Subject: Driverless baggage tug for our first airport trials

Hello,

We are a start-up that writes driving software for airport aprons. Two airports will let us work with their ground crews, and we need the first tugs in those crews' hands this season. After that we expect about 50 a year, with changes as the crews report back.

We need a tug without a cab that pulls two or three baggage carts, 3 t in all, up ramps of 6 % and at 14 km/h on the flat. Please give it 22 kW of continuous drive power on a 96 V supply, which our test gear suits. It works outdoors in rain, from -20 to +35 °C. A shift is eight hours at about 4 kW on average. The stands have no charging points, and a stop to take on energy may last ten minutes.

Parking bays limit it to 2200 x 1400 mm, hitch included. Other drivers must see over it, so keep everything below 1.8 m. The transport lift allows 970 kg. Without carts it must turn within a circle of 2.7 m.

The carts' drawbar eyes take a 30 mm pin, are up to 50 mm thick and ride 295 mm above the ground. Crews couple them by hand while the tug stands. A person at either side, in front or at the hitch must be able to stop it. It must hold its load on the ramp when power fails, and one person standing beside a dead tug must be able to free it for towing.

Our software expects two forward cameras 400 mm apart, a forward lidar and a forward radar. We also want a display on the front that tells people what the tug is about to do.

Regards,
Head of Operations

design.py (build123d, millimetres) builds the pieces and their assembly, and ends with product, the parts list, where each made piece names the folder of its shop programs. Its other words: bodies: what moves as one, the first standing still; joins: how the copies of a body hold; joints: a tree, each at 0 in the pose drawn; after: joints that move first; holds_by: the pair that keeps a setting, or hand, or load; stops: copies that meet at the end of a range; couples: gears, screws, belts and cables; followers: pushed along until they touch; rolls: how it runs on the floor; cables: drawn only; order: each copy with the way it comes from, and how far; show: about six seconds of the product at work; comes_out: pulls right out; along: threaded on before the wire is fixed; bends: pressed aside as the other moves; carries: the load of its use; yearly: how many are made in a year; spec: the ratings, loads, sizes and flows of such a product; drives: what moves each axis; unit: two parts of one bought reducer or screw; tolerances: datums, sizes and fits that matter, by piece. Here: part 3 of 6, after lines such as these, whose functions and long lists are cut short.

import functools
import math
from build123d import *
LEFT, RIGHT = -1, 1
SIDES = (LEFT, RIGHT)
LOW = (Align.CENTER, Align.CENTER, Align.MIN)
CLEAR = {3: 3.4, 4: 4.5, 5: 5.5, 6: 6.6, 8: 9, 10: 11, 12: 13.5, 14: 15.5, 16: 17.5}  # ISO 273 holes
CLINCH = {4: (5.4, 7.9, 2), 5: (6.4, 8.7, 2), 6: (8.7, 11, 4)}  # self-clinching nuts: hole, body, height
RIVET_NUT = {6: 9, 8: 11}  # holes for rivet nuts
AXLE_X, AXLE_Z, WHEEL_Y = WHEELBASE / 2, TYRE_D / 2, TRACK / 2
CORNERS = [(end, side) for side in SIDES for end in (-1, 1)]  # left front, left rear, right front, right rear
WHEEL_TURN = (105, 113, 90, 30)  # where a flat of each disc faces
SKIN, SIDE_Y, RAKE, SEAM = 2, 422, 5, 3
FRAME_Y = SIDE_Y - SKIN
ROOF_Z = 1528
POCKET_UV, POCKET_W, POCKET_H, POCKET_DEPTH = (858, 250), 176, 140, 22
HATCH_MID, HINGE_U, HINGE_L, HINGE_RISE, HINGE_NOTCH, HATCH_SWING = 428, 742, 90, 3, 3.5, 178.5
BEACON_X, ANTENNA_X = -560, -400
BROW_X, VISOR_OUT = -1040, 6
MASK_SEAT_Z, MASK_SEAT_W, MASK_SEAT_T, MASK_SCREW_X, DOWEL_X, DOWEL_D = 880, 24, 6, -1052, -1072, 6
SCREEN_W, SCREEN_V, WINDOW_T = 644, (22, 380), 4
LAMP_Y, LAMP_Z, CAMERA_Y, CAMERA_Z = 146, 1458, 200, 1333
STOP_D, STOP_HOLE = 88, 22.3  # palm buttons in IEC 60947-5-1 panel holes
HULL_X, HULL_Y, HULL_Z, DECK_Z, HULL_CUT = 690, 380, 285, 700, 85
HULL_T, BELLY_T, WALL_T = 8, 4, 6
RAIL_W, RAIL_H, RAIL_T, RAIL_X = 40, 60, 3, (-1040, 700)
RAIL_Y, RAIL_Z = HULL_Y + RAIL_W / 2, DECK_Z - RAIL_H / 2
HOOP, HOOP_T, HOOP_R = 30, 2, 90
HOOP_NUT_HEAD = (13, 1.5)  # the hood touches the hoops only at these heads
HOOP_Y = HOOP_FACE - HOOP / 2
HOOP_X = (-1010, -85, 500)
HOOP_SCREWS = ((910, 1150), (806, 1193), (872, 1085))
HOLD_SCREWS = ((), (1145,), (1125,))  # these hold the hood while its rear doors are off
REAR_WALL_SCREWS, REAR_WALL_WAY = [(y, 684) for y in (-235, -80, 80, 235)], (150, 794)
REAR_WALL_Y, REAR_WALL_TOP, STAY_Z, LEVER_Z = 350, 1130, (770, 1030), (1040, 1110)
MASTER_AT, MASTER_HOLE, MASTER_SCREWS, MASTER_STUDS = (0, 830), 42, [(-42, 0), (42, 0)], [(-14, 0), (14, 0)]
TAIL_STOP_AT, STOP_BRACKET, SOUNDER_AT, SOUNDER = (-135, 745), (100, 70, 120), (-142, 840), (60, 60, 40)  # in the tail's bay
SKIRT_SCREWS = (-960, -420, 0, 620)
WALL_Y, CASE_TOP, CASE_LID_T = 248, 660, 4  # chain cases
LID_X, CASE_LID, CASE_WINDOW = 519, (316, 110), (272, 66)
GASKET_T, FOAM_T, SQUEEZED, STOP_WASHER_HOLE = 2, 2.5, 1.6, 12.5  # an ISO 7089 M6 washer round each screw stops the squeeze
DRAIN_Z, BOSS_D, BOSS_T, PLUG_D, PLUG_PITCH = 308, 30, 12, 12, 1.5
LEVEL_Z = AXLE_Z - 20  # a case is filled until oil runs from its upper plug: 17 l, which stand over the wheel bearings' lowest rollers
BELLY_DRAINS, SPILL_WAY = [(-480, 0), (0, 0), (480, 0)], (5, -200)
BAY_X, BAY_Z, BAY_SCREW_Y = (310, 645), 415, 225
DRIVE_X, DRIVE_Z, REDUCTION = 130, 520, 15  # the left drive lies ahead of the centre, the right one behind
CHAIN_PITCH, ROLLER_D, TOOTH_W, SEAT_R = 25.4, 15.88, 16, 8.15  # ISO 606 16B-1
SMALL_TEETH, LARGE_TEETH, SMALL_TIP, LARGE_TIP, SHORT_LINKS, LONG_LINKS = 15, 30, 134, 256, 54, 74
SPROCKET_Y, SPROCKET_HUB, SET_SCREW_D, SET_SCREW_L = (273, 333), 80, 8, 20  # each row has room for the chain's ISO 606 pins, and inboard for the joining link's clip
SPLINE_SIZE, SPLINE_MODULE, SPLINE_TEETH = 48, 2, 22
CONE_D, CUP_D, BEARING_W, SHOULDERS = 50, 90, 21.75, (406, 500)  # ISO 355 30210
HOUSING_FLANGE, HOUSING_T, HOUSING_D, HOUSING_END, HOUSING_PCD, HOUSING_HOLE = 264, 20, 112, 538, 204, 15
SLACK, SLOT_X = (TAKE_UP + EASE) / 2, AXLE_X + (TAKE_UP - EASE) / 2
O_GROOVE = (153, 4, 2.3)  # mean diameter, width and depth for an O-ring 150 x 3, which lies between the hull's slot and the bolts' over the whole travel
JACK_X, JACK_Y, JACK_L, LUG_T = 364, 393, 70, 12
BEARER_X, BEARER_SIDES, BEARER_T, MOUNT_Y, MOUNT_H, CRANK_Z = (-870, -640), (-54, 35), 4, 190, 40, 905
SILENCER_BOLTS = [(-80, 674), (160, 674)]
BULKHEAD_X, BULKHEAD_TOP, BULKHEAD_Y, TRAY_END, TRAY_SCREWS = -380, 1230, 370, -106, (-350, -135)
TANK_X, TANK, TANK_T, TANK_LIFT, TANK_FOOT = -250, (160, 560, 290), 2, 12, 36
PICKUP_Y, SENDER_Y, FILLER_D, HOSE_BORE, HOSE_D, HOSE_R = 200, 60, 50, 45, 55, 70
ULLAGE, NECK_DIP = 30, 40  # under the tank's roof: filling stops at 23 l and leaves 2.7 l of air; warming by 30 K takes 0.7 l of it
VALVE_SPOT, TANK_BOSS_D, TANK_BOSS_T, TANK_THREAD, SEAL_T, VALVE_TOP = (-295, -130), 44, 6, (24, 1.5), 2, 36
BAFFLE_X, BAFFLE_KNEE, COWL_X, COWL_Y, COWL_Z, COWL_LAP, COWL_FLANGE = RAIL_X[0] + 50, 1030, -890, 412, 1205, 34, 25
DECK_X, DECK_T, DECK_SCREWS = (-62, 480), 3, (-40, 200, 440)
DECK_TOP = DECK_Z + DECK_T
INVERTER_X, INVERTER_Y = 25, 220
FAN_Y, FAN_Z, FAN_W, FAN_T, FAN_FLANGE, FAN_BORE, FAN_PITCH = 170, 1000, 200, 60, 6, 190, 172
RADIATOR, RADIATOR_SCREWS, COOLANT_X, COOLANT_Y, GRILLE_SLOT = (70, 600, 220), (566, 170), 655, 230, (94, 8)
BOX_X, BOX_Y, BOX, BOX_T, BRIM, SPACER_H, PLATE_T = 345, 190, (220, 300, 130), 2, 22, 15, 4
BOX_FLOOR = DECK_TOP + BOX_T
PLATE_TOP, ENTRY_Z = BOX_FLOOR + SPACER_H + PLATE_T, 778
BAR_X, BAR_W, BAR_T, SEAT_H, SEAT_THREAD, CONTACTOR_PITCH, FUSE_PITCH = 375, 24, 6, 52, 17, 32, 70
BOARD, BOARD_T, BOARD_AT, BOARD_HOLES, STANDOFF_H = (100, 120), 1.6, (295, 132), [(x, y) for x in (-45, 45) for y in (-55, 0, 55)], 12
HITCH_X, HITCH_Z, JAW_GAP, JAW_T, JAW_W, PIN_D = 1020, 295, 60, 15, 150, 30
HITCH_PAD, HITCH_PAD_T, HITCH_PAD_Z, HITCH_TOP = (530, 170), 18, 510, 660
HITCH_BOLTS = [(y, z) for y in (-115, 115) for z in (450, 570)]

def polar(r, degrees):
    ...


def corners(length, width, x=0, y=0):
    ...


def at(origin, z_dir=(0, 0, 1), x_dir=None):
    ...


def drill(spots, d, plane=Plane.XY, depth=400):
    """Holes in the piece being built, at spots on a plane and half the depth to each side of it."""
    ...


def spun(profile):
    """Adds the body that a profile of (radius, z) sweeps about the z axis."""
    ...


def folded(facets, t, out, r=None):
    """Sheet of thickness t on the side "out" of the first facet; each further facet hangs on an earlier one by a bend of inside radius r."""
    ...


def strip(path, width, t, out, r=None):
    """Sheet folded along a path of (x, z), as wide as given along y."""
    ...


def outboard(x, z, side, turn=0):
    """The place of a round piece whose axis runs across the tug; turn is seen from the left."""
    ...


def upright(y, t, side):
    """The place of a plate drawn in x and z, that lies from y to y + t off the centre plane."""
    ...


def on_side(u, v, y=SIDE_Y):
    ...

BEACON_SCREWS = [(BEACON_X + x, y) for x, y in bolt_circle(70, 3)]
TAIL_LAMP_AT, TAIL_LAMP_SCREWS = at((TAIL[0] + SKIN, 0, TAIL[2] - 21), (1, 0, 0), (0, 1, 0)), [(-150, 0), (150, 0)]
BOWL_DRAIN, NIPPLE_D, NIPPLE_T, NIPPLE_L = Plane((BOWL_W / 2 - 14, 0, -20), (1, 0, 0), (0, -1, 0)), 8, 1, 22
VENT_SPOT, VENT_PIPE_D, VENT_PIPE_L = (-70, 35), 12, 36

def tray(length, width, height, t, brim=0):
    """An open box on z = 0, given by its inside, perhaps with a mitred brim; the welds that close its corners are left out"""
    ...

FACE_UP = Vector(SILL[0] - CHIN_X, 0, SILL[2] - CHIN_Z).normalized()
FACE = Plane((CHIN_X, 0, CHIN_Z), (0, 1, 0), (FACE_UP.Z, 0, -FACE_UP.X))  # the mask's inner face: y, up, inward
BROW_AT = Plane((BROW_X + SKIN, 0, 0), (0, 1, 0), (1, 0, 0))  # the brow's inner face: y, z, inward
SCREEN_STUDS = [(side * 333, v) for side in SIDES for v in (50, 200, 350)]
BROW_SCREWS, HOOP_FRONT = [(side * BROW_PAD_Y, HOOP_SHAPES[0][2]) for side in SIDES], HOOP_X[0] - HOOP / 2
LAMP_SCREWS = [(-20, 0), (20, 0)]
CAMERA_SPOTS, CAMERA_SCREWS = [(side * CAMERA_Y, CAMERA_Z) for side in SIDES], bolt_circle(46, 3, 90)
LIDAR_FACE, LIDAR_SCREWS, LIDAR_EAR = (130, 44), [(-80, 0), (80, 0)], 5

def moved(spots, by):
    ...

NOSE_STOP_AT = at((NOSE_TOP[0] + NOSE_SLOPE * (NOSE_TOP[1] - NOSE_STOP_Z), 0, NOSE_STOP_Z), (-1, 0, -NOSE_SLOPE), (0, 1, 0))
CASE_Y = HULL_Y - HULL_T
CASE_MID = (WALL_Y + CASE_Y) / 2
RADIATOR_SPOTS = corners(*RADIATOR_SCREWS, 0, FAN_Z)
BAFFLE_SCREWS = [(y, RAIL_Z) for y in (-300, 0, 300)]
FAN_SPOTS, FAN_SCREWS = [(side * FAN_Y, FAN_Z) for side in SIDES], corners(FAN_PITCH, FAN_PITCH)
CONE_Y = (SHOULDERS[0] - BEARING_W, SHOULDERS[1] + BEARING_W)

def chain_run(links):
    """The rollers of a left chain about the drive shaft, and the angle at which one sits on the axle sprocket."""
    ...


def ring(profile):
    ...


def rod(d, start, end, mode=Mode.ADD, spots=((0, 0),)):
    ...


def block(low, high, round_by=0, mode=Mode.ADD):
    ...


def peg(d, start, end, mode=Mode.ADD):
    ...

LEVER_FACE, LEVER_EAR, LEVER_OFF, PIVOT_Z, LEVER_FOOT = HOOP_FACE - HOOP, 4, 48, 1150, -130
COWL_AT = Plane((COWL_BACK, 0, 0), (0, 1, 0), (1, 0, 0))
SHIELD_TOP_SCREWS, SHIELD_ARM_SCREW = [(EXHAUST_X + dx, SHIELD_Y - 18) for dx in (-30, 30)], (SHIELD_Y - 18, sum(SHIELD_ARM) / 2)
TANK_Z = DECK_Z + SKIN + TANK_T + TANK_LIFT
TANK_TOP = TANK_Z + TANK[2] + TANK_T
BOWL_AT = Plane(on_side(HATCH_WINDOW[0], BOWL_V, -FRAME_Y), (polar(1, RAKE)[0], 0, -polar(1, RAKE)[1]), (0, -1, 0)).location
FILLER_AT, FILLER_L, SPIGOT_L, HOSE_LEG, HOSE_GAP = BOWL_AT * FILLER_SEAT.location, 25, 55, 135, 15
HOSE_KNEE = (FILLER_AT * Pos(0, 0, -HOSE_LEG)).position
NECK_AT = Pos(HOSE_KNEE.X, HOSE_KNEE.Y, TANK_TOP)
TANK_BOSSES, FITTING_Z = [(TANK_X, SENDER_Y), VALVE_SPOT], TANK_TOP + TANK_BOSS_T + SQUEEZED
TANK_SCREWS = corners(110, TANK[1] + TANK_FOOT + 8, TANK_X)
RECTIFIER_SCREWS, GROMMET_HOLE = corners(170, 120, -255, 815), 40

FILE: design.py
def make_tank_top():
    length, width, height = TANK
    with BuildPart() as top:
        add(strip([(-length / 2, height), (length / 2, height), (length / 2, 0)], width, TANK_T, (0, 0, 1)))
        drill([(HOSE_KNEE.X - TANK_X, HOSE_KNEE.Y)], FILLER_D - 3.6, Plane.XY.offset(height), 10)
        drill(moved(TANK_BOSSES, [(-TANK_X, 0)]), TANK_THREAD[0] + 2, Plane.XY.offset(height), 10)
        drill([(0, PICKUP_Y)], 10.4, Plane.XY.offset(height), 10)
    return top.part


def make_tank_end():
    """It runs on into a foot."""
    length, width, height = TANK
    with BuildPart() as end:
        add(strip([(width / 2, height + TANK_T), (width / 2, -TANK_LIFT - TANK_T), (width / 2 + TANK_FOOT, -TANK_LIFT - TANK_T)], length + 2 * TANK_T, TANK_T, (1, 0, 0)))
        drill([(y, TANK_X - x) for x, y in TANK_SCREWS if y > 0], CLEAR[6], Plane.XY.offset(-TANK_LIFT), 10)
    return end.part


NECK_OUTSIDE = [(FILLER_D / 2 - 2, -TANK_T - NECK_DIP), (FILLER_D / 2 - 2, 0), (FILLER_D / 2, 0), (FILLER_D / 2, 12), (HOSE_BORE / 2, 12), (HOSE_BORE / 2, SPIGOT_L - 2), (HOSE_BORE / 2 - 1, SPIGOT_L)]
HEAD_OUTSIDE = [(HOSE_BORE / 2 - 1, -SPIGOT_L), (HOSE_BORE / 2, 2 - SPIGOT_L), (HOSE_BORE / 2, 0), (FILLER_D / 2, 0), (FILLER_D / 2, FILLER_L - 1), (FILLER_D / 2 - 1, FILLER_L)]
NECK_BORE = 41


def make_filler_neck():
    """It dips below the full level, so that petrol backs up to the nozzle once the vent valve has shut."""
    return ring(NECK_OUTSIDE + [(NECK_BORE / 2, SPIGOT_L), (NECK_BORE / 2, -TANK_T - NECK_DIP)])


def make_filler_head():
    return ring(HEAD_OUTSIDE + [(NECK_BORE / 2, FILLER_L), (NECK_BORE / 2, -SPIGOT_L)])


def make_filler_hose():
    start = FILLER_AT * Pos(0, 0, -HOSE_GAP)
    with BuildPart() as hose:
        with BuildLine() as path:
            FilletPolyline(start.position, HOSE_KNEE, (NECK_AT * Pos(0, 0, HOSE_GAP)).position, radius=HOSE_R)
        with BuildSketch(Plane(start)):
            Circle(HOSE_D / 2)
            Circle(HOSE_BORE / 2 - 0.2, mode=Mode.SUBTRACT)
        sweep(path=path.wire())
    return hose.part


def make_hose_clip():
    with BuildPart() as clip:
        rod(HOSE_D + 1.2, -6, 6)
        block((HOSE_D / 2, -12, -6), (HOSE_D / 2 + 10, 12, 6), 2)
        rod(HOSE_D - 0.4, -6, 6, Mode.SUBTRACT)
    return clip.part


def make_tank_boss():
    with BuildPart() as boss:
        Cylinder(TANK_BOSS_D / 2, TANK_BOSS_T, align=LOW)
        drill([(0, 0)], TANK_THREAD[0])
    return boss.part


def make_sender_seal():
    return washer(TANK_THREAD[0] + 0.4, 34, SEAL_T)


def tank_fitting():
    """Adds the hexagon and the thread by which a fitting is screwed into its boss."""
    hexagon(36, 0, 10)
    rod(TANK_THREAD[0], -10, 0)


def make_level_sender():
    with BuildPart() as sender:
        tank_fitting()
        rod(12.8, TANK_Z + 14 - FITTING_Z, 16)
    return sender.part


def make_vent_valve():
    """Air leaves through its open foot while the tank is filled. At the full level a float shuts that way, and a bleed under the roof goes on breathing; upside down both are shut."""
    foot = TANK_TOP - TANK_T - ULLAGE - FITTING_Z
    with BuildPart() as valve:
        tank_fitting()
        rod(20, foot, 0)
        rod(VENT_PIPE_D, 0, VALVE_TOP)
        rod(VENT_PIPE_D - 2 * NIPPLE_T, foot, VALVE_TOP, Mode.SUBTRACT)
        peg(1.5, (0, 0, -12), (12, 0, -12), Mode.SUBTRACT)
    return valve.part


def make_filler_cap():
    with BuildPart() as cap:
        rod(66, 0, 18)
        rod(NECK_BORE + 1, -16, 0)
        block((-30, -5, 18), (30, 5, 30), 3)
    return cap.part


def make_fuel_pickup():
    with BuildPart() as pickup:
        rod(10, 12 - TANK[2], 40)
        rod(20, 0, 6)
        rod(6, -TANK[2], 40, Mode.SUBTRACT)
    return pickup.part


# ---------------------------------------------------------------- batteries and power electronics

EAR_T = 6
BAY_MID = sum(BAY_X) / 2
BAY_TOP = BAY_Z + SKIN
STARTER_BATTERY, STARTER_AT = (196, 131, 183), (-490, 177)  # BCI size U1; it lifts out beside the generator, through the right front door
STARTER_POLES, FUSE_STUDS = [(-72, 40), (72, 40)], [(28, 0), (56, 0)]  # plus, minus; 200 A, 60 A
CLAMP_FOOT, CLAMP_GAP = STARTER_BATTERY[0] / 2 + 34, 1
CONVERTER_AT, CONVERTER_SCREWS = (-BAY_MID, -40), [(-108, 0), (108, 0)]
RESISTOR_AT, RESISTOR_SCREWS, RESISTOR_PLUG, CUT_OUT_PLUG = (-BAY_MID, -170), [(-144, 0), (144, 0)], (50, -40, 142), (50, 50, 142)
PACK_POLES, PACK_PLUG = [(610, -110, 708), (610, -180, 708)], (610, 120, 702)
INVERTER_SCREWS, INVERTERS = corners(120, 210), [(INVERTER_X, side * INVERTER_Y) for side in SIDES]
DECK_WAYS = [(25, -45), (-25, 45), (110, -60), (110, 60), (190, -106), (135, 236)]  # motor cables, brake and encoder leads, converter, the resistor's cut-out
BOXES, BOX_SPACERS = [(BOX_X, side * BOX_Y) for side in SIDES], corners(184, 264)
LID_SCREWS = corners(BOX[0] + BRIM + 6, 220) + [(0, side * (BOX[1] + BRIM + 6) / 2) for side in SIDES]
ENTRY_SCREWS, ENTRY_T = corners(262, 44), 12
MINUS_Y, PLUS_Y = -274, -102  # the contactors
BRANCHES, FUSE_Y, RETURN_Y, BRANCH_X = ("left", "right", "rectifier"), (-220, -184, -148), (-276, -252, -300), BAR_X - FUSE_PITCH  # each one's fuse and minus terminal
CONTACTORS, CONTACTOR_SCREWS, CONTACTOR_POLES = [(BAR_X, PLUS_Y), (BAR_X, MINUS_Y)], [(-33, 0), (33, 0)], [(0, -CONTACTOR_PITCH / 2), (0, CONTACTOR_PITCH / 2)]
FUSES, FUSE_SCREWS, HOLDER_POLES = [(BAR_X - FUSE_PITCH / 2, y) for y in FUSE_Y], [(-56, 0), (56, 0)], [(-FUSE_PITCH / 2, 0), (FUSE_PITCH / 2, 0)]
RETURN_AT, RETURN_SCREWS, RETURN_POLES = (BRANCH_X, RETURN_Y[0]), [(-22, 0), (22, 0)], [(0, y - RETURN_Y[0]) for y in RETURN_Y]
FEEDER, FEEDER_AT, FEEDER_SCREWS, FEEDER_Y = (56, 44, 50), (290, -96), [(-35, 0), (35, 0)], (-106, -84)  # the converter's relay; its 96 V outlet and its coil
PRECHARGE, PRECHARGE_AT, MONITOR, MONITOR_AT, MODULE_SCREWS = (44, 80, 26), (427, -206), (28, 80, 24), (257, -190), [(0, -48), (0, 48)]
SOURCE_PLUS, DRIVE_PLUS, SOURCE_MINUS, DRIVE_MINUS = PLUS_Y + CONTACTOR_PITCH / 2, PLUS_Y - CONTACTOR_PITCH / 2, MINUS_Y - CONTACTOR_PITCH / 2, MINUS_Y + CONTACTOR_PITCH / 2
BUS_HOLES, LINK_HOLES, SEAT_Z = [(BAR_X, y) for y in (*FUSE_Y, DRIVE_PLUS)], [(BAR_X, DRIVE_MINUS), *moved(RETURN_POLES, [RETURN_AT])], PLATE_TOP + SEAT_H
TERMINAL_WASHER = 1.5
THIN_LUG, THICK_LUG = (14, 20, 4, 52), (16, 24, 4.5, 55)  # DIN 46235, 50 and 70 mm2: barrel, width and thickness of the palm, length from the hole
LEADS = {  # terminal, lug, height of the lug over the seat
    **{f"{name} plus": ((BRANCH_X, y), THIN_LUG, 0) for name, y in zip(BRANCHES, FUSE_Y)},
    **{f"{name} minus": ((BRANCH_X, y), THIN_LUG, BAR_T) for name, y in zip(BRANCHES, RETURN_Y)},
    "pack plus": ((BAR_X, SOURCE_PLUS), THICK_LUG, 0),
    "pack minus": ((BAR_X, SOURCE_MINUS), THICK_LUG, 0),
}
LOWER, UPPER, RELAY_Y = ENTRY_Z - 16, ENTRY_Z + 16, (276, 290, 304)
POWER_FRONT, POWER_REAR = ([(y, SEAT_Z + lift + lug[0] / 2, lug[0]) for (_, y), lug, lift in LEADS.values() if lug == size] for size in (THIN_LUG, THICK_LUG))  # y, z, cable
POWER_FRONT += [(FEEDER_Y[0], LOWER, 8), (FEEDER_Y[1], LOWER, 6)]
POWER_REAR += [(PRECHARGE_AT[1], ENTRY_Z, 6)]
COMPUTER, COMPUTER_AT, COMPUTER_STUDS, COMPUTER_Y = (170, 150, 90), (BOX_X, FAN_Y), corners(196, 130), (172, 190, 208)  # its CAN, radio and supply plugs
LID_TOP, COMPUTER_PLUG = BOX_FLOOR + BOX[2] + SQUEEZED + BOX_T, (COMPUTER[0] / 2 + 8, -30, 28)  # the Ethernet plug, in front
LOOM_Y = {"converter relay": 222, "cut-out": 236, "lever": 248, "sounder": 102, "tail stop": 304, "return": 190}
CONTROL_FRONT = [(y, z, 10 if (y, z) == (210, LOWER) else 6) for y in (90, 130, 170, 210, *RELAY_Y) for z in (LOWER, UPPER)] + [(226, UPPER, 9), (250, UPPER, 6), (LOOM_Y["return"], LOWER, 10)]
CONTROL_FRONT += [(LOOM_Y[name], LOWER, 6) for name in ("converter relay", "cut-out", "lever")]
CONTROL_REAR = [(y, UPPER, 6) for y in (90, 120, 150, 224, 290)] + [(y, LOWER, 6) for y in (*COMPUTER_Y, LOOM_Y["sounder"], LOOM_Y["tail stop"])]
INVERTER_DC, INVERTER_PLUGS = [(50, -50), (50, 0)], [(55, 45), (55, 74), (25, 74)]  # minus, plus; CAN, safe torque off, encoder
INVERTER_PORTS, RECTIFIER_PORTS = [(-93, 70, 45), (-93, -70, 45)], [((10, 40, 100), (10, 40, 128)), ((-55, 0, 100), (-55, -92, 100))]  # coolant in, out
CONTROL_UNITS = {  # places, body, ears along x or y
    "Brake contactor": ([(366, 257), (420, 257)], (45, 58, 73), 1),
    "Radio": ([(392, 102)], (70, 56, 24), 1),
    "Fuse block": ([(295, 215)], (64, 30, 44), 0),
    "Safety relay": ([(295, 290)], (64, 45, 96), 0),
}


def make_battery_pack():
    with BuildPart() as pack:
        block((BAY_X[0] - 15, -205, BAY_Z), (BAY_X[1] + 20, 205, 680), 12)
        block((BAY_X[0] - 18, -208, 668), (BAY_X[1] + 23, 208, 690), 14)
        for x in BAY_X:
            block((x - 15, -BAY_SCREW_Y - 14, BAY_Z), (x + 15, BAY_SCREW_Y + 14, BAY_Z + EAR_T), 5)
        for x, y, z in PACK_POLES:
            rod(34, 690, z, spots=[(x, y)])
        rod(22, 690, PACK_PLUG[2], spots=[PACK_PLUG[:2]])
        drill([(x, side * BAY_SCREW_Y) for x in BAY_X for side in SIDES], CLEAR[8], Plane.XY.offset(BAY_Z), 20)
    return pack.part


def make_bay_tray():
    a, b = -BAY_X[1] - 22, -BAY_X[0] + 22
    with BuildPart() as shelf:
        add(strip([(a, BAY_TOP + 20), (a, BAY_TOP), (b, BAY_TOP), (b, BAY_TOP + 20)], 2 * BAY_SCREW_Y + 28, SKIN, (-1, 0, 0)))
        floor = Plane.XY.offset(BAY_Z)
        drill([(-x, side * BAY_SCREW_Y) for x in BAY_X for side in SIDES], CLEAR[8], floor, 10)
        drill(BAY_NUTS, CLINCH[6][0], floor, 10)
    return shelf.part


BAY_NUTS = moved([(-CLAMP_FOOT, 0), (CLAMP_FOOT, 0)], [STARTER_AT]) + moved(CONVERTER_SCREWS, [CONVERTER_AT]) + moved(RESISTOR_SCREWS, [RESISTOR_AT])


def make_starter_battery():
    length, width, height = STARTER_BATTERY
    with BuildPart() as battery:
        block((-length / 2, -width / 2, 0), (length / 2, width / 2, height - 18), 6)
        chamfer(battery.edges().group_by(Axis.Z)[-1], 3)
        rod(18, height - 18, height, spots=STARTER_POLES)
    return battery.part


def make_pole_fuse():
    with BuildPart() as fuse:
        block((-16, -13, 0), (70, 13, 14), 6)
        rod(14, 14, 36, spots=FUSE_STUDS)
        drill([(0, 0)], 18)
    return fuse.part

def make_battery_clamp():
    """A cross over the battery: two splayed legs with feet, and two short tabs. The feet stand clear of the tray, so that their screws draw it down on to the battery."""
    x, y, top, arm = STARTER_BATTERY[0] / 2 + 0.2, STARTER_BATTERY[1] / 2 + 0.2, STARTER_BATTERY[2] - 18, 20
    heel, quarter = CLAMP_FOOT - 16, [(x, arm), (2 * arm, arm), (arm, 2 * arm), (arm, y)]
    half = quarter + [(-u, v) for u, v in quarter[::-1]]
    facets = [[(u, v, top) for u, v in half + [(-u, -v) for u, v in half]]]
    for s in SIDES:
        facets += [[(-arm, s * y, top), (arm, s * y, top), (arm, s * y, top - 25), (-arm, s * y, top - 25)],
                   [(s * x, -arm, top), (s * x, arm, top), (s * heel, arm, CLAMP_GAP), (s * heel, -arm, CLAMP_GAP)],
                   [(s * u, v, CLAMP_GAP) for u, v in ((heel, -arm), (heel, arm), (CLAMP_FOOT + 14, arm), (CLAMP_FOOT + 14, -arm))]]
    with BuildPart() as clamp:
        add(folded(facets, SKIN, (0, 0, 1)))
        drill([(-CLAMP_FOOT, 0), (CLAMP_FOOT, 0)], CLEAR[6], depth=10)
    return clamp.part


def eared(body, screws, size, fins=0, ear_t=3):
    """Adds a sealed unit that stands on z = 0: its body, a foot with screw holes, and cooling fins along x."""
    length, width, height = body
    reach = [max(max(abs(spot[k]) for spot in screws) + size + 2, body[k] / 2 if len(screws) > 2 else 0) for k in (0, 1)]
    block((-length / 2, -width / 2, 0), (length / 2, width / 2, height - 14 * bool(fins)), 4)
    block((-reach[0], -reach[1], 0), (reach[0], reach[1], ear_t), 3)
    for k in range(fins):
        y = (k - (fins - 1) / 2) * (width - 12) / (fins - 1)
        block((6 - length / 2, y - 1.5, 0), (length / 2 - 6, y + 1.5, height))
    drill(screws, CLEAR[size], depth=2 * ear_t)


def make_converter():
    with BuildPart() as unit:
        eared((190, 100, 60), CONVERTER_SCREWS, 6, 8)
        rod(20, 40, 70, spots=[(-60, 0), (0, 0), (60, 0)])  # plus, minus, 96 V
    return unit.part


def make_brake_resistor():
    with BuildPart() as unit:
        eared((266, 130, 130), RESISTOR_SCREWS, 6, 10)
        rod(28, 90, RESISTOR_PLUG[2], spots=[RESISTOR_PLUG[:2]])
        rod(16, 90, CUT_OUT_PLUG[2], spots=[CUT_OUT_PLUG[:2]])
    return unit.part


def make_master_switch():
    """Its knob stands through the rear wall, where a hand reaches it under the tail."""
    with BuildPart() as unit:
        eared((60, 60, 52), MASTER_SCREWS, 5)
        rod(MASTER_HOLE - 2, -10, 0)
        block((-6, -19, -26), (6, 19, -10), 3)
        rod(16, 52, 66, spots=MASTER_STUDS)
    return unit.part


def make_rectifier():
    """It hangs on the bulkhead with +y up; its outer face is the cold plate."""
    with BuildPart() as unit:
        eared((146, 150, 90), corners(170, 120), 6)
        block((-70, -72, 90), (70, 72, 110), 4)
        for d, x, z in ((22, 63, 53), (22, 40, 75), (40, -40, 60), (14, 0, 25)):
            peg(d, (x, 0, z), (x, 88, z))
        peg(26, (-25, 0, 45), (-25, -85, 45))
        for root, tip in RECTIFIER_PORTS:
            peg(14, root, tip)
    return unit.part


def make_inverter():
    """The hose ports of its cold plate point forward."""
    with BuildPart() as unit:
        eared((150, 186, 104), INVERTER_SCREWS, 6)
        for x, y, z in INVERTER_PORTS:
            peg(14, (0, y, z), (x, y, z))
        rod(34, 90, 122, spots=[(0, 0)])
        rod(22, 90, 122, spots=INVERTER_DC)
        rod(16, 90, 122, spots=INVERTER_PLUGS)
    return unit.part


def make_deck():
    a, b = DECK_X
    with BuildPart() as deck:
        add(strip([(a, DECK_TOP + 25), (a, DECK_TOP), (b, DECK_TOP), (b, DECK_TOP + 25)], 2 * FRAME_Y - 4, DECK_T, (-1, 0, 0), 4))
        floor = Plane.XY.offset(DECK_Z)
        drill([(x, side * RAIL_Y) for x in DECK_SCREWS for side in SIDES] + moved(BOX_SPACERS, BOXES), CLEAR[6], floor, 10)
        drill(DECK_NUTS, CLINCH[6][0], floor, 10)
        drill(DECK_WAYS, GROMMET_HOLE, floor, 10)
    return deck.part


DECK_NUTS = moved(INVERTER_SCREWS, INVERTERS)


RADIATOR_FRONT, RADIATOR_FOOT, SHROUD_T = HULL_X - RADIATOR[0], FAN_Z - RADIATOR[2] / 2, 12
PUMP_OUTLET, PUMP_PLUG, RADIATOR_INLET = (COOLANT_X, COOLANT_Y, RADIATOR_FOOT - 80), (COOLANT_X - 40, COOLANT_Y, RADIATOR_FOOT - 40), (COOLANT_X, -COOLANT_Y, RADIATOR_FOOT - 25)


def make_radiator():
    """Cools motors, inverters and rectifier, which lose 1.7, 0.66 and 0.46 kW at rated power. Its core fills the way from the grille to the fans' blades, which lie 85 behind the grille's face."""
    half, top = RADIATOR[1] / 2, RADIATOR_FOOT + RADIATOR[2]
    shroud = Plane.YZ.offset(RADIATOR_FRONT)
    with BuildPart() as unit:
        block((RADIATOR_FRONT, -half, RADIATOR_FOOT), (HULL_X, half, top))
        block((RADIATOR_FRONT + SHROUD_T, 35 - half, RADIATOR_FOOT + 10), (HULL_X, half - 35, top - 10), mode=Mode.SUBTRACT)
        with Locations((HULL_X - 29, 0, FAN_Z)):
            with Locations(*[(0, 0, 10 * k) for k in range(-9, 10)]):
                Box(46, RADIATOR[1], 3)
        rod(44, top, top + 18, spots=[(RADIATOR_FRONT + 22, half - 30)])  # filler cap
        rod(60, PUMP_OUTLET[2] + 25, RADIATOR_FOOT, spots=[PUMP_OUTLET[:2]])
        peg(12, (COOLANT_X, *PUMP_PLUG[1:]), PUMP_PLUG)
        for x, y, z in (PUMP_OUTLET, RADIATOR_INLET):
            rod(14, z, RADIATOR_FOOT, spots=[(x, y)])
        drill(FAN_SPOTS, FAN_BORE, shroud, 2 * SHROUD_T)
        drill(moved(FAN_SCREWS, FAN_SPOTS), 5, shroud, 2 * SHROUD_T)
        drill(RADIATOR_SPOTS, 6, Plane.YZ.offset(HULL_X), 28)
    return unit.part


def make_fan():
    """It blows along +z: over the electrics, and over the engine's cowl to the sensors and the engine's blower."""
    half = FAN_W / 2
    with BuildPart() as fan:
        for z in (0, FAN_T - FAN_FLANGE):
            block((-half, -half, z), (half, half, z + FAN_FLANGE), 12)
        rod(FAN_BORE + 6, 0, FAN_T)
        rod(12, 0, FAN_T, spots=FAN_SCREWS)
        peg(12, (half - 4, 0, FAN_T / 2), (half + 4, 0, FAN_T / 2))
        rod(FAN_BORE, 0, FAN_T, Mode.SUBTRACT)
        rod(76, 4, FAN_T)
        with Locations((0, 0, FAN_T - 2)):
            Box(FAN_BORE + 4, 6, 4)
            Box(6, FAN_BORE + 4, 4)
        with PolarLocations(60, 7):
            with Locations((0, 0, FAN_T / 2 - 2)):
                Box(60, 44, 2, rotation=(40, 0, 0))
        drill(FAN_SCREWS, CLEAR[5])
    return fan.part


def entry_plane(end):
    """The outer face of a box's front (-1) or rear (1) wall, about the middle of its cable entry."""
    return Plane((end * (BOX[0] / 2 + BOX_T), 0, ENTRY_Z - BOX_FLOOR), (0, end, 0), (end, 0, 0))


def make_box():
    with BuildPart() as box:
        add(tray(*BOX, BOX_T, BRIM + BOX_T))
        with BuildSketch(entry_plane(-1), entry_plane(1)):
            RectangleRounded(240, 56, 8)
        extrude(amount=-BOX_T, mode=Mode.SUBTRACT)
        for end in (-1, 1):
            drill(ENTRY_SCREWS, CLEAR[5], entry_plane(end), 5)
        drill(BOX_SPACERS, CLEAR[6], depth=5)
        drill(LID_SCREWS, CLINCH[6][0], Plane.XY.offset(BOX[2]), 5)
    return box.part


def box_top(t, hole, window):
    with BuildPart() as top:
        with BuildSketch():
            RectangleRounded(BOX[0] + 2 * BRIM + 4, BOX[1] + 2 * BRIM + 4, 10)
            if window:
                RectangleRounded(BOX[0] + 8, BOX[1] + 8, 3, mode=Mode.SUBTRACT)
        extrude(amount=t)
        drill(LID_SCREWS, hole)
    return top.part


def make_box_lid():
    return box_top(BOX_T, CLEAR[6], False)


def make_control_lid():
    """The computer's clinch studs shut their own holes."""
    with BuildPart() as lid:
        add(make_box_lid())
        drill(moved(COMPUTER_STUDS, [(0, COMPUTER_AT[1] - BOX_Y)]), 5)
    return lid.part


def make_box_gasket():
    return box_top(FOAM_T, STOP_WASHER_HOLE, True)


def entry_plate(ports, end):
    with BuildPart() as plate:
        block((-140, -36, 0), (140, 36, ENTRY_T), 8)
        for y, z, d in ports:
            rod(d + 0.5, 0, ENTRY_T, Mode.SUBTRACT, [(end * (y - math.copysign(BOX_Y, y)), z - ENTRY_Z)])
        rod(5, 0, ENTRY_T, Mode.SUBTRACT, ENTRY_SCREWS)
    return plate.part


def make_plate_spacer():
    with BuildPart() as spacer:
        with BuildSketch():
            RegularPolygon(6.5, 6, major_radius=False)
            Circle(3, mode=Mode.SUBTRACT)
        extrude(amount=SPACER_H)
    return spacer.part


def unit_screws(name):
    _, body, way = CONTROL_UNITS[name]
    return [(end * (body[0] / 2 + 7), 0) if way == 0 else (0, end * (body[1] / 2 + 7)) for end in (-1, 1)]


POWER_SCREWS = moved(CONTACTOR_SCREWS, CONTACTORS) + moved(FUSE_SCREWS, FUSES) + moved(MODULE_SCREWS, [PRECHARGE_AT, MONITOR_AT]) + moved(RETURN_SCREWS, [RETURN_AT]) + moved(FEEDER_SCREWS, [FEEDER_AT])
CONTROL_SCREWS = [spot for name, unit in CONTROL_UNITS.items() for spot in moved(unit_screws(name), unit[0])]
STANDOFFS = moved(BOARD_HOLES, [BOARD_AT])
BOARD_PLUGS = {  # where the looms meet the controller board
    "left brake": (263, 90), "right brake": (263, 130), "right fan": (263, 170), "left inverter": (279, 90), "right inverter": (279, 130), "left fan": (279, 170),
    "battery": (336, 120), "tail lamp": (336, 150), "computer": (336, 172), "contactors": (275, 184), "supply": (292, 183), "generator": (309, 184), "beacon": (323, 184),
    "relay": (321, 134), "sounder": (336, LOOM_Y["sounder"]),
}


def mounting_plate(side, holes):
    with BuildPart() as plate:
        block((BOX_X - 104, side * BOX_Y - 144, 0), (BOX_X + 104, side * BOX_Y + 144, PLATE_T), 6)
        drill(moved(BOX_SPACERS, [(BOX_X, side * BOX_Y)]), CLEAR[6])
        for d, spots in holes:
            drill(spots, d)
    return plate.part


def make_power_plate():
    return mounting_plate(LEFT, [(4, POWER_SCREWS)])


def make_control_plate():
    return mounting_plate(RIGHT, [(4, CONTROL_SCREWS), (4.2, STANDOFFS)])


def copper_bar(runs, holes):
    half = BAR_W / 2
    with BuildPart() as bar:
        for (x0, y0), (x1, y1) in runs:
            block((x0 - half, y0 - half, 0), (x1 + half, y1 + half, BAR_T), 3)
        drill(holes, CLEAR[8], depth=20)
    return bar.part


def make_bus_bar():
    """From the plus contactor to the fuses of inverters and rectifier."""
    return copper_bar([(BUS_HOLES[0], BUS_HOLES[-1])], BUS_HOLES)


def make_link_bar():
    """From the minus contactor to the minus leads of inverters and rectifier."""
    return copper_bar([((BRANCH_X, DRIVE_MINUS), (BAR_X, DRIVE_MINUS)), ((BRANCH_X, min(RETURN_Y)), (BRANCH_X, max(RETURN_Y)))], LINK_HOLES)


def lug(barrel, width, t, length):
    with BuildPart() as end:
        block((-10, -width / 2, 0), (18, width / 2, t), 4)
        peg(barrel - 0.2, (14, 0, barrel / 2), (length, 0, barrel / 2))
        drill([(0, 0)], 8.4)
    return end.part


def terminals(spots):
    """Adds terminals tapped M8; all their seats in the box are equally high."""
    rod(16, 30, SEAT_H, spots=spots)
    rod(8, SEAT_H - SEAT_THREAD, SEAT_H, Mode.SUBTRACT, spots)


def make_contactor():
    with BuildPart() as unit:
        eared((54, 52, 38), CONTACTOR_SCREWS, 4)
        terminals(CONTACTOR_POLES)
    return unit.part


def make_branch_fuse():
    with BuildPart() as unit:
        eared((96, 34, 38), FUSE_SCREWS, 4)
        terminals(HOLDER_POLES)
        block((-20, -11, 38), (20, 11, SEAT_H - 2), 3)
    return unit.part


def make_minus_block():
    with BuildPart() as unit:
        eared((30, 72, 38), RETURN_SCREWS, 4)
        terminals(RETURN_POLES)
    return unit.part


def module(body, screws=MODULE_SCREWS):
    with BuildPart() as unit:
        eared(body, screws, 4)
    return unit.part


def make_terminal_bolt():
    with BuildPart() as bolt:
        add(fastener("ISO4017 M8x20").moved(Pos(0, 0, TERMINAL_WASHER)))
        rod(17, 0, TERMINAL_WASHER)
    return bolt.part


def control_unit(name):
    return module(CONTROL_UNITS[name][1], unit_screws(name))


def make_vision_computer():
    """It stands outside on the control box's lid, with its fins along the right fan's stream."""
    x, y, z = COMPUTER_PLUG
    with BuildPart() as unit:
        eared(COMPUTER, COMPUTER_STUDS, 5, 14)
        peg(14, (0, y, z), (-x, y, z))
        for y in COMPUTER_Y:
            peg(14, (0, y - COMPUTER_AT[1], z), (x, y - COMPUTER_AT[1], z))
    return unit.part


def make_controller_board():
    with BuildPart() as board:
        block((-BOARD[0] / 2, -BOARD[1] / 2, 0), (BOARD[0] / 2, BOARD[1] / 2, BOARD_T))
        drill(BOARD_HOLES, 3.2)
    return board.part


def grommet(t):
    r = GROMMET_HOLE / 2
    return ring([(15, -4), (r - 1, -4), (r + 1.5, -1), (r + 1.5, 0), (r, 0), (r, t), (r + 3, t), (r + 3, t + 3), (15, t + 3)])


# ---------------------------------------------------------------- sensors, lamps and buttons

TRAY_DEPTH, BAR_THICK = 44, 6
DISPLAY_V, DISPLAY_SCREWS, RADAR_SCREWS = 235, corners(500, 220), [(-50, 0), (50, 0)]
HUB_AT, HUB_SCREWS = (120, 260), [(-78, 0), (78, 0)]
TONGUE_V, TONGUE_W, TONGUE_L, TONGUE_RELIEF, RADAR_DROP, TRAY_PLUG_HOLE = 96, 140, 68, 4, 34, 26  # the radar's seat in the tray
TRAY_V, PLUMB = sum(SCREEN_V) / 2, Vector(0, -FACE_UP.Z, FACE_UP.X)  # straight down, seen from the leaning tray
TONGUE_ROOT = Vector(0, TONGUE_V - TRAY_V, TRAY_DEPTH)
RADAR_SEAT = Plane(TONGUE_ROOT + PLUMB * RADAR_DROP, (1, 0, 0), (0, FACE_UP.X, FACE_UP.Z))


def make_display_tray():
    """Holds the display and the radar behind the window. It leans back with the mask; its tongue is bent plumb, so that the radar looks level."""
    y, v, half = SCREEN_W / 2 - 6, TRAY_V, (SCREEN_V[1] - SCREEN_V[0]) / 2 + 3
    left, right = (TONGUE_ROOT + Vector(side * (TONGUE_W + TONGUE_RELIEF) / 2, 0, 0) for side in SIDES)
    floor = [(-y, -half), (left.X, -half), (left.X, left.Y), (right.X, right.Y), (right.X, -half), (y, -half), (y, half), (-y, half)]
    facets = [[(*p, TRAY_DEPTH) for p in floor], [left, right, right + PLUMB * TONGUE_L, left + PLUMB * TONGUE_L]]
    for side in SIDES:
        folds = [(side * y, TRAY_DEPTH), (side * y, WINDOW_T), (side * (y + 28), WINDOW_T)]
        facets += [[(a[0], -half, a[1]), (b[0], -half, b[1]), (b[0], half, b[1]), (a[0], half, a[1])] for a, b in zip(folds, folds[1:])]
    with BuildPart() as holder:
        add(folded(facets, SKIN, (0, 0, 1)))
        with BuildSketch():
            for end in (left, right):
                SlotCenterPoint((end.X, -half), (end.X, end.Y + SKIN), TONGUE_RELIEF)
        extrude(amount=2 * TRAY_DEPTH, mode=Mode.SUBTRACT)
        drill(moved(SCREEN_STUDS, [(0, -v)]), 6)
        drill(moved(DISPLAY_SCREWS, [(0, DISPLAY_V - v)]), CLEAR[4])
        drill(moved(HUB_SCREWS, [(HUB_AT[0], HUB_AT[1] - v)]), CLINCH[4][0])
        drill([(-40, DISPLAY_V - v)], TRAY_PLUG_HOLE)
        drill(RADAR_SCREWS, CLEAR[4], RADAR_SEAT)
        drill([(0, 0)], TRAY_PLUG_HOLE, RADAR_SEAT)
    return holder.part


def make_display():
    with BuildPart() as display:
        block((-288, -144, 8), (288, 144, TRAY_DEPTH - 6))
        rod(12, TRAY_DEPTH - 6, TRAY_DEPTH, spots=DISPLAY_SCREWS)
        rod(16, TRAY_DEPTH - 6, TRAY_DEPTH + 8, spots=[(-40, 0)])
        rod(4, TRAY_DEPTH - 10, TRAY_DEPTH, Mode.SUBTRACT, DISPLAY_SCREWS)
    return display.part


def make_radar():
    with BuildPart() as radar:
        block((-68, -29, 10), (68, 29, TRAY_DEPTH), 8)
        rod(16, TRAY_DEPTH, TRAY_DEPTH + 8)
        rod(4, TRAY_DEPTH - 10, TRAY_DEPTH, Mode.SUBTRACT, RADAR_SCREWS)
    return radar.part


HUB_PORTS = [(x, y) for y in (15, -15) for x in (-52, -26, 0, 26, 52)]


def make_sensor_hub():
    with BuildPart() as hub:
        eared((140, 60, 16), HUB_SCREWS, 4)
        rod(14, 16, 20, spots=HUB_PORTS)
    return hub.part


def make_camera_bar():
    """Keeps the two cameras and the lidar in line."""
    with BuildPart() as bar:
        with BuildSketch():
            with Locations((0, CAMERA_Z)):
                RectangleRounded(2 * CAMERA_Y + 76, 70, 10)
                RectangleRounded(LIDAR_FACE[0] + 2, LIDAR_FACE[1] + 2, 5, mode=Mode.SUBTRACT)
        extrude(amount=BAR_THICK)
        drill(CAMERA_SPOTS, 33)
        drill(moved(CAMERA_SCREWS, CAMERA_SPOTS), CLEAR[4])
        drill(moved(LIDAR_SCREWS, [(0, CAMERA_Z)]), 4)
    return bar.part


def make_camera():
    with BuildPart() as camera:
        rod(32, -7, BAR_THICK)
        rod(56, BAR_THICK, 52)
        rod(14, 52, 60)
        rod(4, BAR_THICK, BAR_THICK + 12, Mode.SUBTRACT, CAMERA_SCREWS)
    return camera.part


def make_lidar():
    half = (LIDAR_FACE[0] / 2, LIDAR_FACE[1] / 2)
    with BuildPart() as lidar:
        block((-half[0], -half[1], -3), (*half, 90), 5)
        block((-88, -10, BAR_THICK), (88, 10, BAR_THICK + LIDAR_EAR), 3)
        rod(16, 90, 98)
        drill(LIDAR_SCREWS, CLEAR[4])
    return lidar.part


WORK_LAMP, LAMP_BAR = (72, 80, 52), (150, 36, 48)


def lamp_body(width, height, depth):
    with BuildPart() as body:
        block((-width / 2, -height / 2, -depth), (width / 2, height / 2, 0), 8)
        rod(12, 0, 10)
        rod(5, -12, 0, Mode.SUBTRACT, LAMP_SCREWS)
    return body.part


def lamp_lens(width, height, depth):
    with BuildPart() as lens:
        block((3 - width / 2, 3 - height / 2, -depth - 5), (width / 2 - 3, height / 2 - 3, -depth), 6)
    return lens.part


def make_tail_lamp():
    with BuildPart() as lamp:
        block((-175, -14, 0), (175, 14, 12), 6)
        rod(10, -10, 0)
        rod(4, 0, 9, Mode.SUBTRACT, TAIL_LAMP_SCREWS)
    return lamp.part


def make_beacon_base():
    with BuildPart() as base:
        spun([(0, -12), (8, -12), (8, 0), (54, 0), (54, 8), (50, 18), (0, 18)])
        rod(5, 0, 12, Mode.SUBTRACT, moved(BEACON_SCREWS, [(-BEACON_X, 0)]))
    return base.part


def make_beacon_lens():
    with BuildPart() as lens:
        spun([(0, 18), (50, 18), (46, 88), (0, 88)])
        fillet(lens.edges().sort_by(Axis.Z)[-1], 12)
    return lens.part


def make_antenna():
    with BuildPart() as antenna:
        with BuildSketch(Plane.XZ):
            with BuildLine():
                Polyline((0, 58), (0, -20), (8, -20), (8, 0), (62, 0), (75, 22), (75, 32))
                RadiusArc((75, 32), (0, 58), -150)
            make_face()
        revolve(axis=Axis.Z)
    return antenna.part


def make_stop_head():
    with BuildPart() as head:
        with BuildSketch(Plane.XZ):
            with BuildLine():
                Polyline((0, 38), (0, -16), (11, -16), (11, 0), (18, 0), (18, 10), (STOP_D / 2, 10), (STOP_D / 2, 16))
                RadiusArc((STOP_D / 2, 16), (0, 38), -56)
            make_face()
        revolve(axis=Axis.Z)
    return head.part


def make_stop_switch():
    with BuildPart() as switch:
        block((-20, -15, -42), (20, 15, -SKIN), 4)
        rod(22, -18, -SKIN, Mode.SUBTRACT)
    return switch.part


def make_sounder():
    """It warns for three seconds before the tug moves off; its plug stands through the rear wall."""
    depth = SOUNDER[2]
    with BuildPart() as unit:
        eared(SOUNDER, MASTER_SCREWS, 5)
        rod(44, depth - 6, depth, Mode.SUBTRACT)
        rod(12, -10, 0)
    return unit.part


# ---------------------------------------------------------------- standard parts

HEXAGON = {4: (7, 2.8, 3.2), 5: (8, 3.5, 4.7), 6: (10, 4, 5.2), 8: (13, 5.3, 6.8), 10: (16, 6.4, 8.4), 12: (18, 7.5, 10.8), 14: (21, 8.8, 12.8), 16: (24, 10, 14.8)}  # flats, head, nut
CAP_HEAD = {3: (5.5, 2.5), 4: (7, 3), 5: (8.5, 4), 6: (10, 5), 8: (13, 6), 10: (16, 8)}  # head, key
BUTTON_HEAD = {4: (7.6, 2.2, 2.5), 5: (9.5, 2.75, 3), 6: (10.5, 3.3, 4)}  # head, height, key


def hexagon(flats, start, end, mode=Mode.ADD):
    with BuildSketch(Plane.XY.offset(start)) as section:
        RegularPolygon(flats / 2, 6, major_radius=False)
    extrude(section.sketch, end - start, mode=mode)


@functools.cache
def fastener(name):
    """A standard part, by its name in the shop's list."""
    kind, size = name.split()
    d, length = (*(float(v) for v in size.lstrip("M").split("x")), 0)[:2]
    with BuildPart() as part:
        if kind == "ISO4017":
            hexagon(HEXAGON[d][0], 0, HEXAGON[d][1])
        elif kind == "ISO4762":
            rod(CAP_HEAD[d][0], 0, d)
            hexagon(CAP_HEAD[d][1], 0.45 * d, d, Mode.SUBTRACT)
        elif kind == "ISO7380":
            head, height, key = BUTTON_HEAD[d]
            spun([(0, 0), (head / 2, 0), (head / 2, 0.2 * height), (0.42 * head, 0.6 * height), (0.25 * head, height), (0, height)])
            hexagon(key, 0.4 * height, height, Mode.SUBTRACT)
        elif kind == "ISO4026":
            rod(d, -length, 0)
            hexagon(d / 2, -0.6 * d, 0, Mode.SUBTRACT)
        elif kind == "MAGNET":
            rod(d, 0, length)
        elif kind == "ISO4032":
            hexagon(HEXAGON[d][0], 0, HEXAGON[d][2])
        elif kind == "ISO7040":
            hexagon(HEXAGON[d][0], 0, HEXAGON[d][2])
            rod(1.4 * d, 0, HEXAGON[d][2] + 0.3 * d)
        elif kind == "ISO7089":
            rod(2 * d, 0, SQUEEZED)
            drill([(0, 0)], d + 0.4)
        elif kind == "CLINCH":
            rod(CLINCH[d][1], 0, CLINCH[d][2])
            rod(CLINCH[d][0], -0.9, 0)
        elif kind == "STANDOFF":
            rod(4.2, 0, length)
        elif kind == "STUD":
            rod(d, 0, length)
        elif kind == "ISO2338":
            rod(d, 0, length)
            chamfer(part.edges().filter_by(GeomType.CIRCLE), 0.3)
        elif kind == "ORING":
            Torus((d + length) / 2, length / 2)
        if kind in ("ISO4017", "ISO4762", "ISO7380"):
            rod(d, -length, 0)
        elif kind in ("ISO4032", "ISO7040", "CLINCH", "STANDOFF"):
            drill([(0, 0)], d)
    return part.part


def rivet_nut(d):
    return ring([(d / 2, -16), (RIVET_NUT[d] / 2, -16), (RIVET_NUT[d] / 2, 0), (d / 2, 0)])


def make_hoop_nut():
    """The hood's sides spring apart over its bevelled head as they are lowered."""
    head, t = HOOP_NUT_HEAD
    return ring([(3, -16), (RIVET_NUT[6] / 2, -16), (RIVET_NUT[6] / 2, -t), (head / 2, -t), (head / 2, -1), (head / 2 - 1, 0), (3, 0)])


def flanged_screw(length):
    with BuildPart() as screw:
        add(fastener(f"ISO7380 M6x{length}"))
        rod(13.6, 0, 1.2)
    return screw.part


def washer(bore, d, t):
    return ring([(bore / 2, 0), (d / 2, 0), (d / 2, t), (bore / 2, t)])


def plug(head):
    with BuildPart() as part:
        hexagon(17, 0, head)
        rod(PLUG_D, -BOSS_T, 0)
    return part.part


def make_buffer():
    with BuildPart() as buffer:
        spun([(0, -14), (5, -14), (5, 0), (25, 0), (25, 5), (18, 45), (0, 45)])
    return buffer.part


def make_tyre_valve():
    return ring([(0, -6), (6.3, -6), (6.3, 8), (3.8, 14), (3.8, 32), (0, 32)])


# ---------------------------------------------------------------- where the copies stand

def about(side):
    """The right drive is the left one, turned about the tug's centre."""
    return Rot(0, 0, 90 + 90 * side)


def spread(places, spots, z=0, down=False):
    """Places at spots of each given place, z above it; turned over if down."""
    return [place * Pos(x, y, z) * Rot(180 * down, 0, 0) for place in places for x, y in spots]


def lifted(places, z, down=False):
    return spread(places, [(0, 0)], z, down)


def on_skin(spots, y):
    """Places on both sides of the hood, facing out, at spots of (u, v)."""
    return [at(on_side(u, v, side * y), (0, side, 0), polar(1, RAKE)[:1] + (0, -polar(1, RAKE)[1])) for side in SIDES for u, v in spots]


def turned_over(places):
    return lifted(places, 0, True)


HERE = [Location()]
ROW_Y = (SPROCKET_Y[0] + TOOTH_W / 2, SPROCKET_Y[1] - TOOTH_W / 2)
LINKS = [SHORT_LINKS if end == side else LONG_LINKS for end, side in CORNERS]
AXLE_TURN = [turn + round((90 - turn) * LARGE_TEETH / 360) * 360 / LARGE_TEETH for turn in (chain_run(links)[1] for links in LINKS)]  # set screws up
HOUSINGS = [outboard(end * AXLE_X, AXLE_Z, side) for end, side in CORNERS]
SLOTS = [outboard(end * SLOT_X, AXLE_Z, side) for end, side in CORNERS]
SHAFTS = [about(side) * outboard(-side * end * AXLE_X, AXLE_Z, LEFT, turn) for (end, side), turn in zip(CORNERS, AXLE_TURN)]
HUBS = [shaft * Rot(0, 0, round((want - turn) * SPLINE_TEETH / 360) * 360 / SPLINE_TEETH) for shaft, turn, want in zip(SHAFTS, AXLE_TURN, WHEEL_TURN)]
OUTPUTS = [about(side) * outboard(-DRIVE_X, DRIVE_Z, LEFT) for side in SIDES]
DRIVES = [outboard(side * DRIVE_X, DRIVE_Z, side, 90) for side in SIDES]
COVERS = lifted(OUTPUTS, HULL_Y)
LIDS = [Pos(end * LID_X, side * CASE_MID, CASE_TOP) for end, side in CORNERS]
SIDE_BOSSES, LID_BOSSES = [at((0, side * CASE_Y, z), (0, side, 0)) for side in SIDES for z in (DRAIN_Z, LEVEL_Z)], lifted(LIDS, SQUEEZED)
LUGS_AT = [at((end * JACK_X, side * JACK_Y, AXLE_Z), (end, 0, 0), (0, side, 0)) for end, side in CORNERS]
BEARINGS = [place for housing in HOUSINGS for place in (housing * Pos(0, 0, SHOULDERS[0]) * Rot(180, 0, 0), housing * Pos(0, 0, SHOULDERS[1]))]
SHAFT_ENDS = lifted(OUTPUTS, SPROCKET_Y[1])
HITCH_AT = at((HULL_X, 0, 0), (1, 0, 0), (0, 1, 0))
HITCH_SEATS = spread([HITCH_AT], HITCH_BOLTS, HITCH_PAD_T + JAW_T)
HOOP_NUTS, HOLD_NUTS = ([at((x, side * FRAME_Y, z), (0, side, 0)) for x, heights in zip(HOOP_X, rows) for side in SIDES for z in heights] for rows in (HOOP_SCREWS, HOLD_SCREWS))
SKIRT_NUTS = [at((x, side * FRAME_Y, RAIL_Z), (0, side, 0)) for side in SIDES for x in SKIRT_SCREWS]
TRAY_NUTS, DECK_EDGE_NUTS = ([Pos(x, side * RAIL_Y, DECK_Z) for side in SIDES for x in xs] for xs in (TRAY_SCREWS, DECK_SCREWS))
RAIL_NUTS = [Pos(x, side * RAIL_Y, DECK_Z) for side in SIDES for x in BEARER_X]
LEVER_NUTS = [at((HOOP_X[1], LEVER_FACE, z), (0, -1, 0)) for z in LEVER_Z]
STAY_NUTS = [at((HOOP_X[2] + HOOP / 2, side * HOOP_Y, z), (1, 0, 0)) for side in SIDES for z in STAY_Z]
BAFFLE_NUTS = [at((BAFFLE_X, y, z), (1, 0, 0)) for y, z in BAFFLE_SCREWS]
BAY_TUBES = [end * x for end in (-1, 1) for x in BAY_X]
BAY_TUBE_NUTS = [Pos(x, side * BAY_SCREW_Y, BAY_Z) for x in BAY_TUBES for side in SIDES]
POCKETS = on_skin([POCKET_UV], FRAME_Y - POCKET_DEPTH)
BRACKET_PLACE, SOUNDER_PLACE = spread([HITCH_AT], [TAIL_STOP_AT, SOUNDER_AT], SKIN)
STOPS = POCKETS + lifted([NOSE_STOP_AT], SKIN) + lifted([BRACKET_PLACE], STOP_BRACKET[2] + SKIN)
ROOF_TOP = [Pos(0, 0, ROOF_Z + SKIN)]
BROW_IN, MASK_IN = [BROW_AT.location], [FACE.location]
MASK_SEATS = [Pos(0, side * HOOP_Y, MASK_SEAT_Z) for side in SIDES]
BOXES_AT = [Pos(x, y, BOX_FLOOR) for x, y in BOXES]

ENTRIES = [box * entry_plane(end).location for box in BOXES_AT for end in (-1, 1)]
FANS = [at((RADIATOR_FRONT, y, z), (-1, 0, 0), (0, 0, -1)) for y, z in FAN_SPOTS]
HINGES = on_skin([(HINGE_U, HATCH_MID)], SIDE_Y + HINGE_RISE)
NIPPLE_AT = BOWL_AT * BOWL_DRAIN.location * Rot(0, -90, 0)
VENT_AT = FILLER_AT * Pos(*VENT_SPOT, 6) * Rot(0, 90, 0)
LUG_PLACES = {name: Pos(*pole, SEAT_Z + lift) * Rot(0, 0, 180 * (size == THIN_LUG)) for name, (pole, size, lift) in LEADS.items()}
STACKS = {pole: BAR_T for pole in BUS_HOLES + LINK_HOLES} | {pole: lift + size[2] for pole, size, lift in LEADS.values()}  # what lies under each terminal's bolt
COMPUTER_PLACE = Pos(*COMPUTER_AT, LID_TOP)
MASTER_PLACE = at((HULL_X, *MASTER_AT), (-1, 0, 0), (0, 1, 0))
POLES = spread(spread(HERE, [STARTER_AT], BAY_TOP), STARTER_POLES, STARTER_BATTERY[2])
RECTIFIER_AT = at((BULKHEAD_X - SKIN, -255, 815), (-1, 0, 0), (0, -1, 0))
HUB_PLACE = FACE.location * Pos(*HUB_AT, TRAY_DEPTH + SKIN)
RADAR_PLACE = FACE.location * Pos(0, TRAY_V) * RADAR_SEAT.location * Pos(0, 0, -TRAY_DEPTH)
SILENCER_AT = [at((-HULL_X, y, z), (-1, 0, 0)) for y, z in SILENCER_BOLTS]
SHIELD_SEATS = spread(HERE, SHIELD_TOP_SCREWS, COWL_Z) + spread([COWL_AT.location], [SHIELD_ARM_SCREW])

PLACES = {
    "Belly": HERE,
    "Hull side": [about(side) * upright(CASE_Y, HULL_T, LEFT) for side in SIDES],
    "Case wall": [about(side) * upright(WALL_Y, WALL_T, LEFT) for side in SIDES],
    "Case rim": [Pos(0, side * CASE_MID, CASE_TOP - WALL_T) for side in SIDES],
    "Plug boss": SIDE_BOSSES + LID_BOSSES,
    "Reducer pad": DRIVES,
    "Jack lug": LUGS_AT,
    "Hitch pad": [HITCH_AT],
    "Bay tube": [Pos(x, 0, BAY_Z - HOOP / 2) * Rot(0, 0, 90) for x in BAY_TUBES],
    "Rail": [Pos(0, side * RAIL_Y, RAIL_Z) for side in SIDES],
    "Nose tube": [Pos(RAIL_X[0] + 30, 0, RAIL_Z) * Rot(0, 0, 90)],
    "Front hoop": [Pos(HOOP_X[0], 0, 0)],
    "Middle hoop": [Pos(HOOP_X[1], 0, 0)],
    "Rear hoop": [Pos(HOOP_X[2], 0, 0)],
    "Mask seat": lifted(MASK_SEATS, -MASK_SEAT_T),
    "Brow pad": [Pos(BROW_X + SKIN, y, z) for y, z in BROW_SCREWS],
    "Mask dowel": spread(MASK_SEATS, [(DOWEL_X, 0)], -MASK_SEAT_T),
    "Hoop nut": HOOP_NUTS + HOLD_NUTS,
    "Rail nut": SKIRT_NUTS + TRAY_NUTS + DECK_EDGE_NUTS,
    "Belly nut": spread([HITCH_AT], REAR_WALL_SCREWS),
    "Tube nut": LEVER_NUTS + STAY_NUTS + BAFFLE_NUTS,
    "Belly grommet": spread(HERE, [SPILL_WAY], HULL_Z),
    "Frame nut": RAIL_NUTS + BAY_TUBE_NUTS,
    "Axle housing": HOUSINGS,
    "Bearing cup": BEARINGS,
    "Bearing cone": BEARINGS,
    "Hub seal": lifted(HOUSINGS, HOUSING_END - 12),
    "Housing O-ring": lifted(HOUSINGS, HULL_Y + O_GROOVE[2] - 1.5),
    "Axle": HUBS,
    "Locknut": lifted(SHAFTS, CONE_Y[0], True),
    "Axle spacer": SHAFTS,
    "Axle sprocket": [shaft if links == SHORT_LINKS else shaft * Pos(0, 0, sum(SPROCKET_Y)) * Rot(180, 0, 0) for shaft, links in zip(SHAFTS, LINKS)],
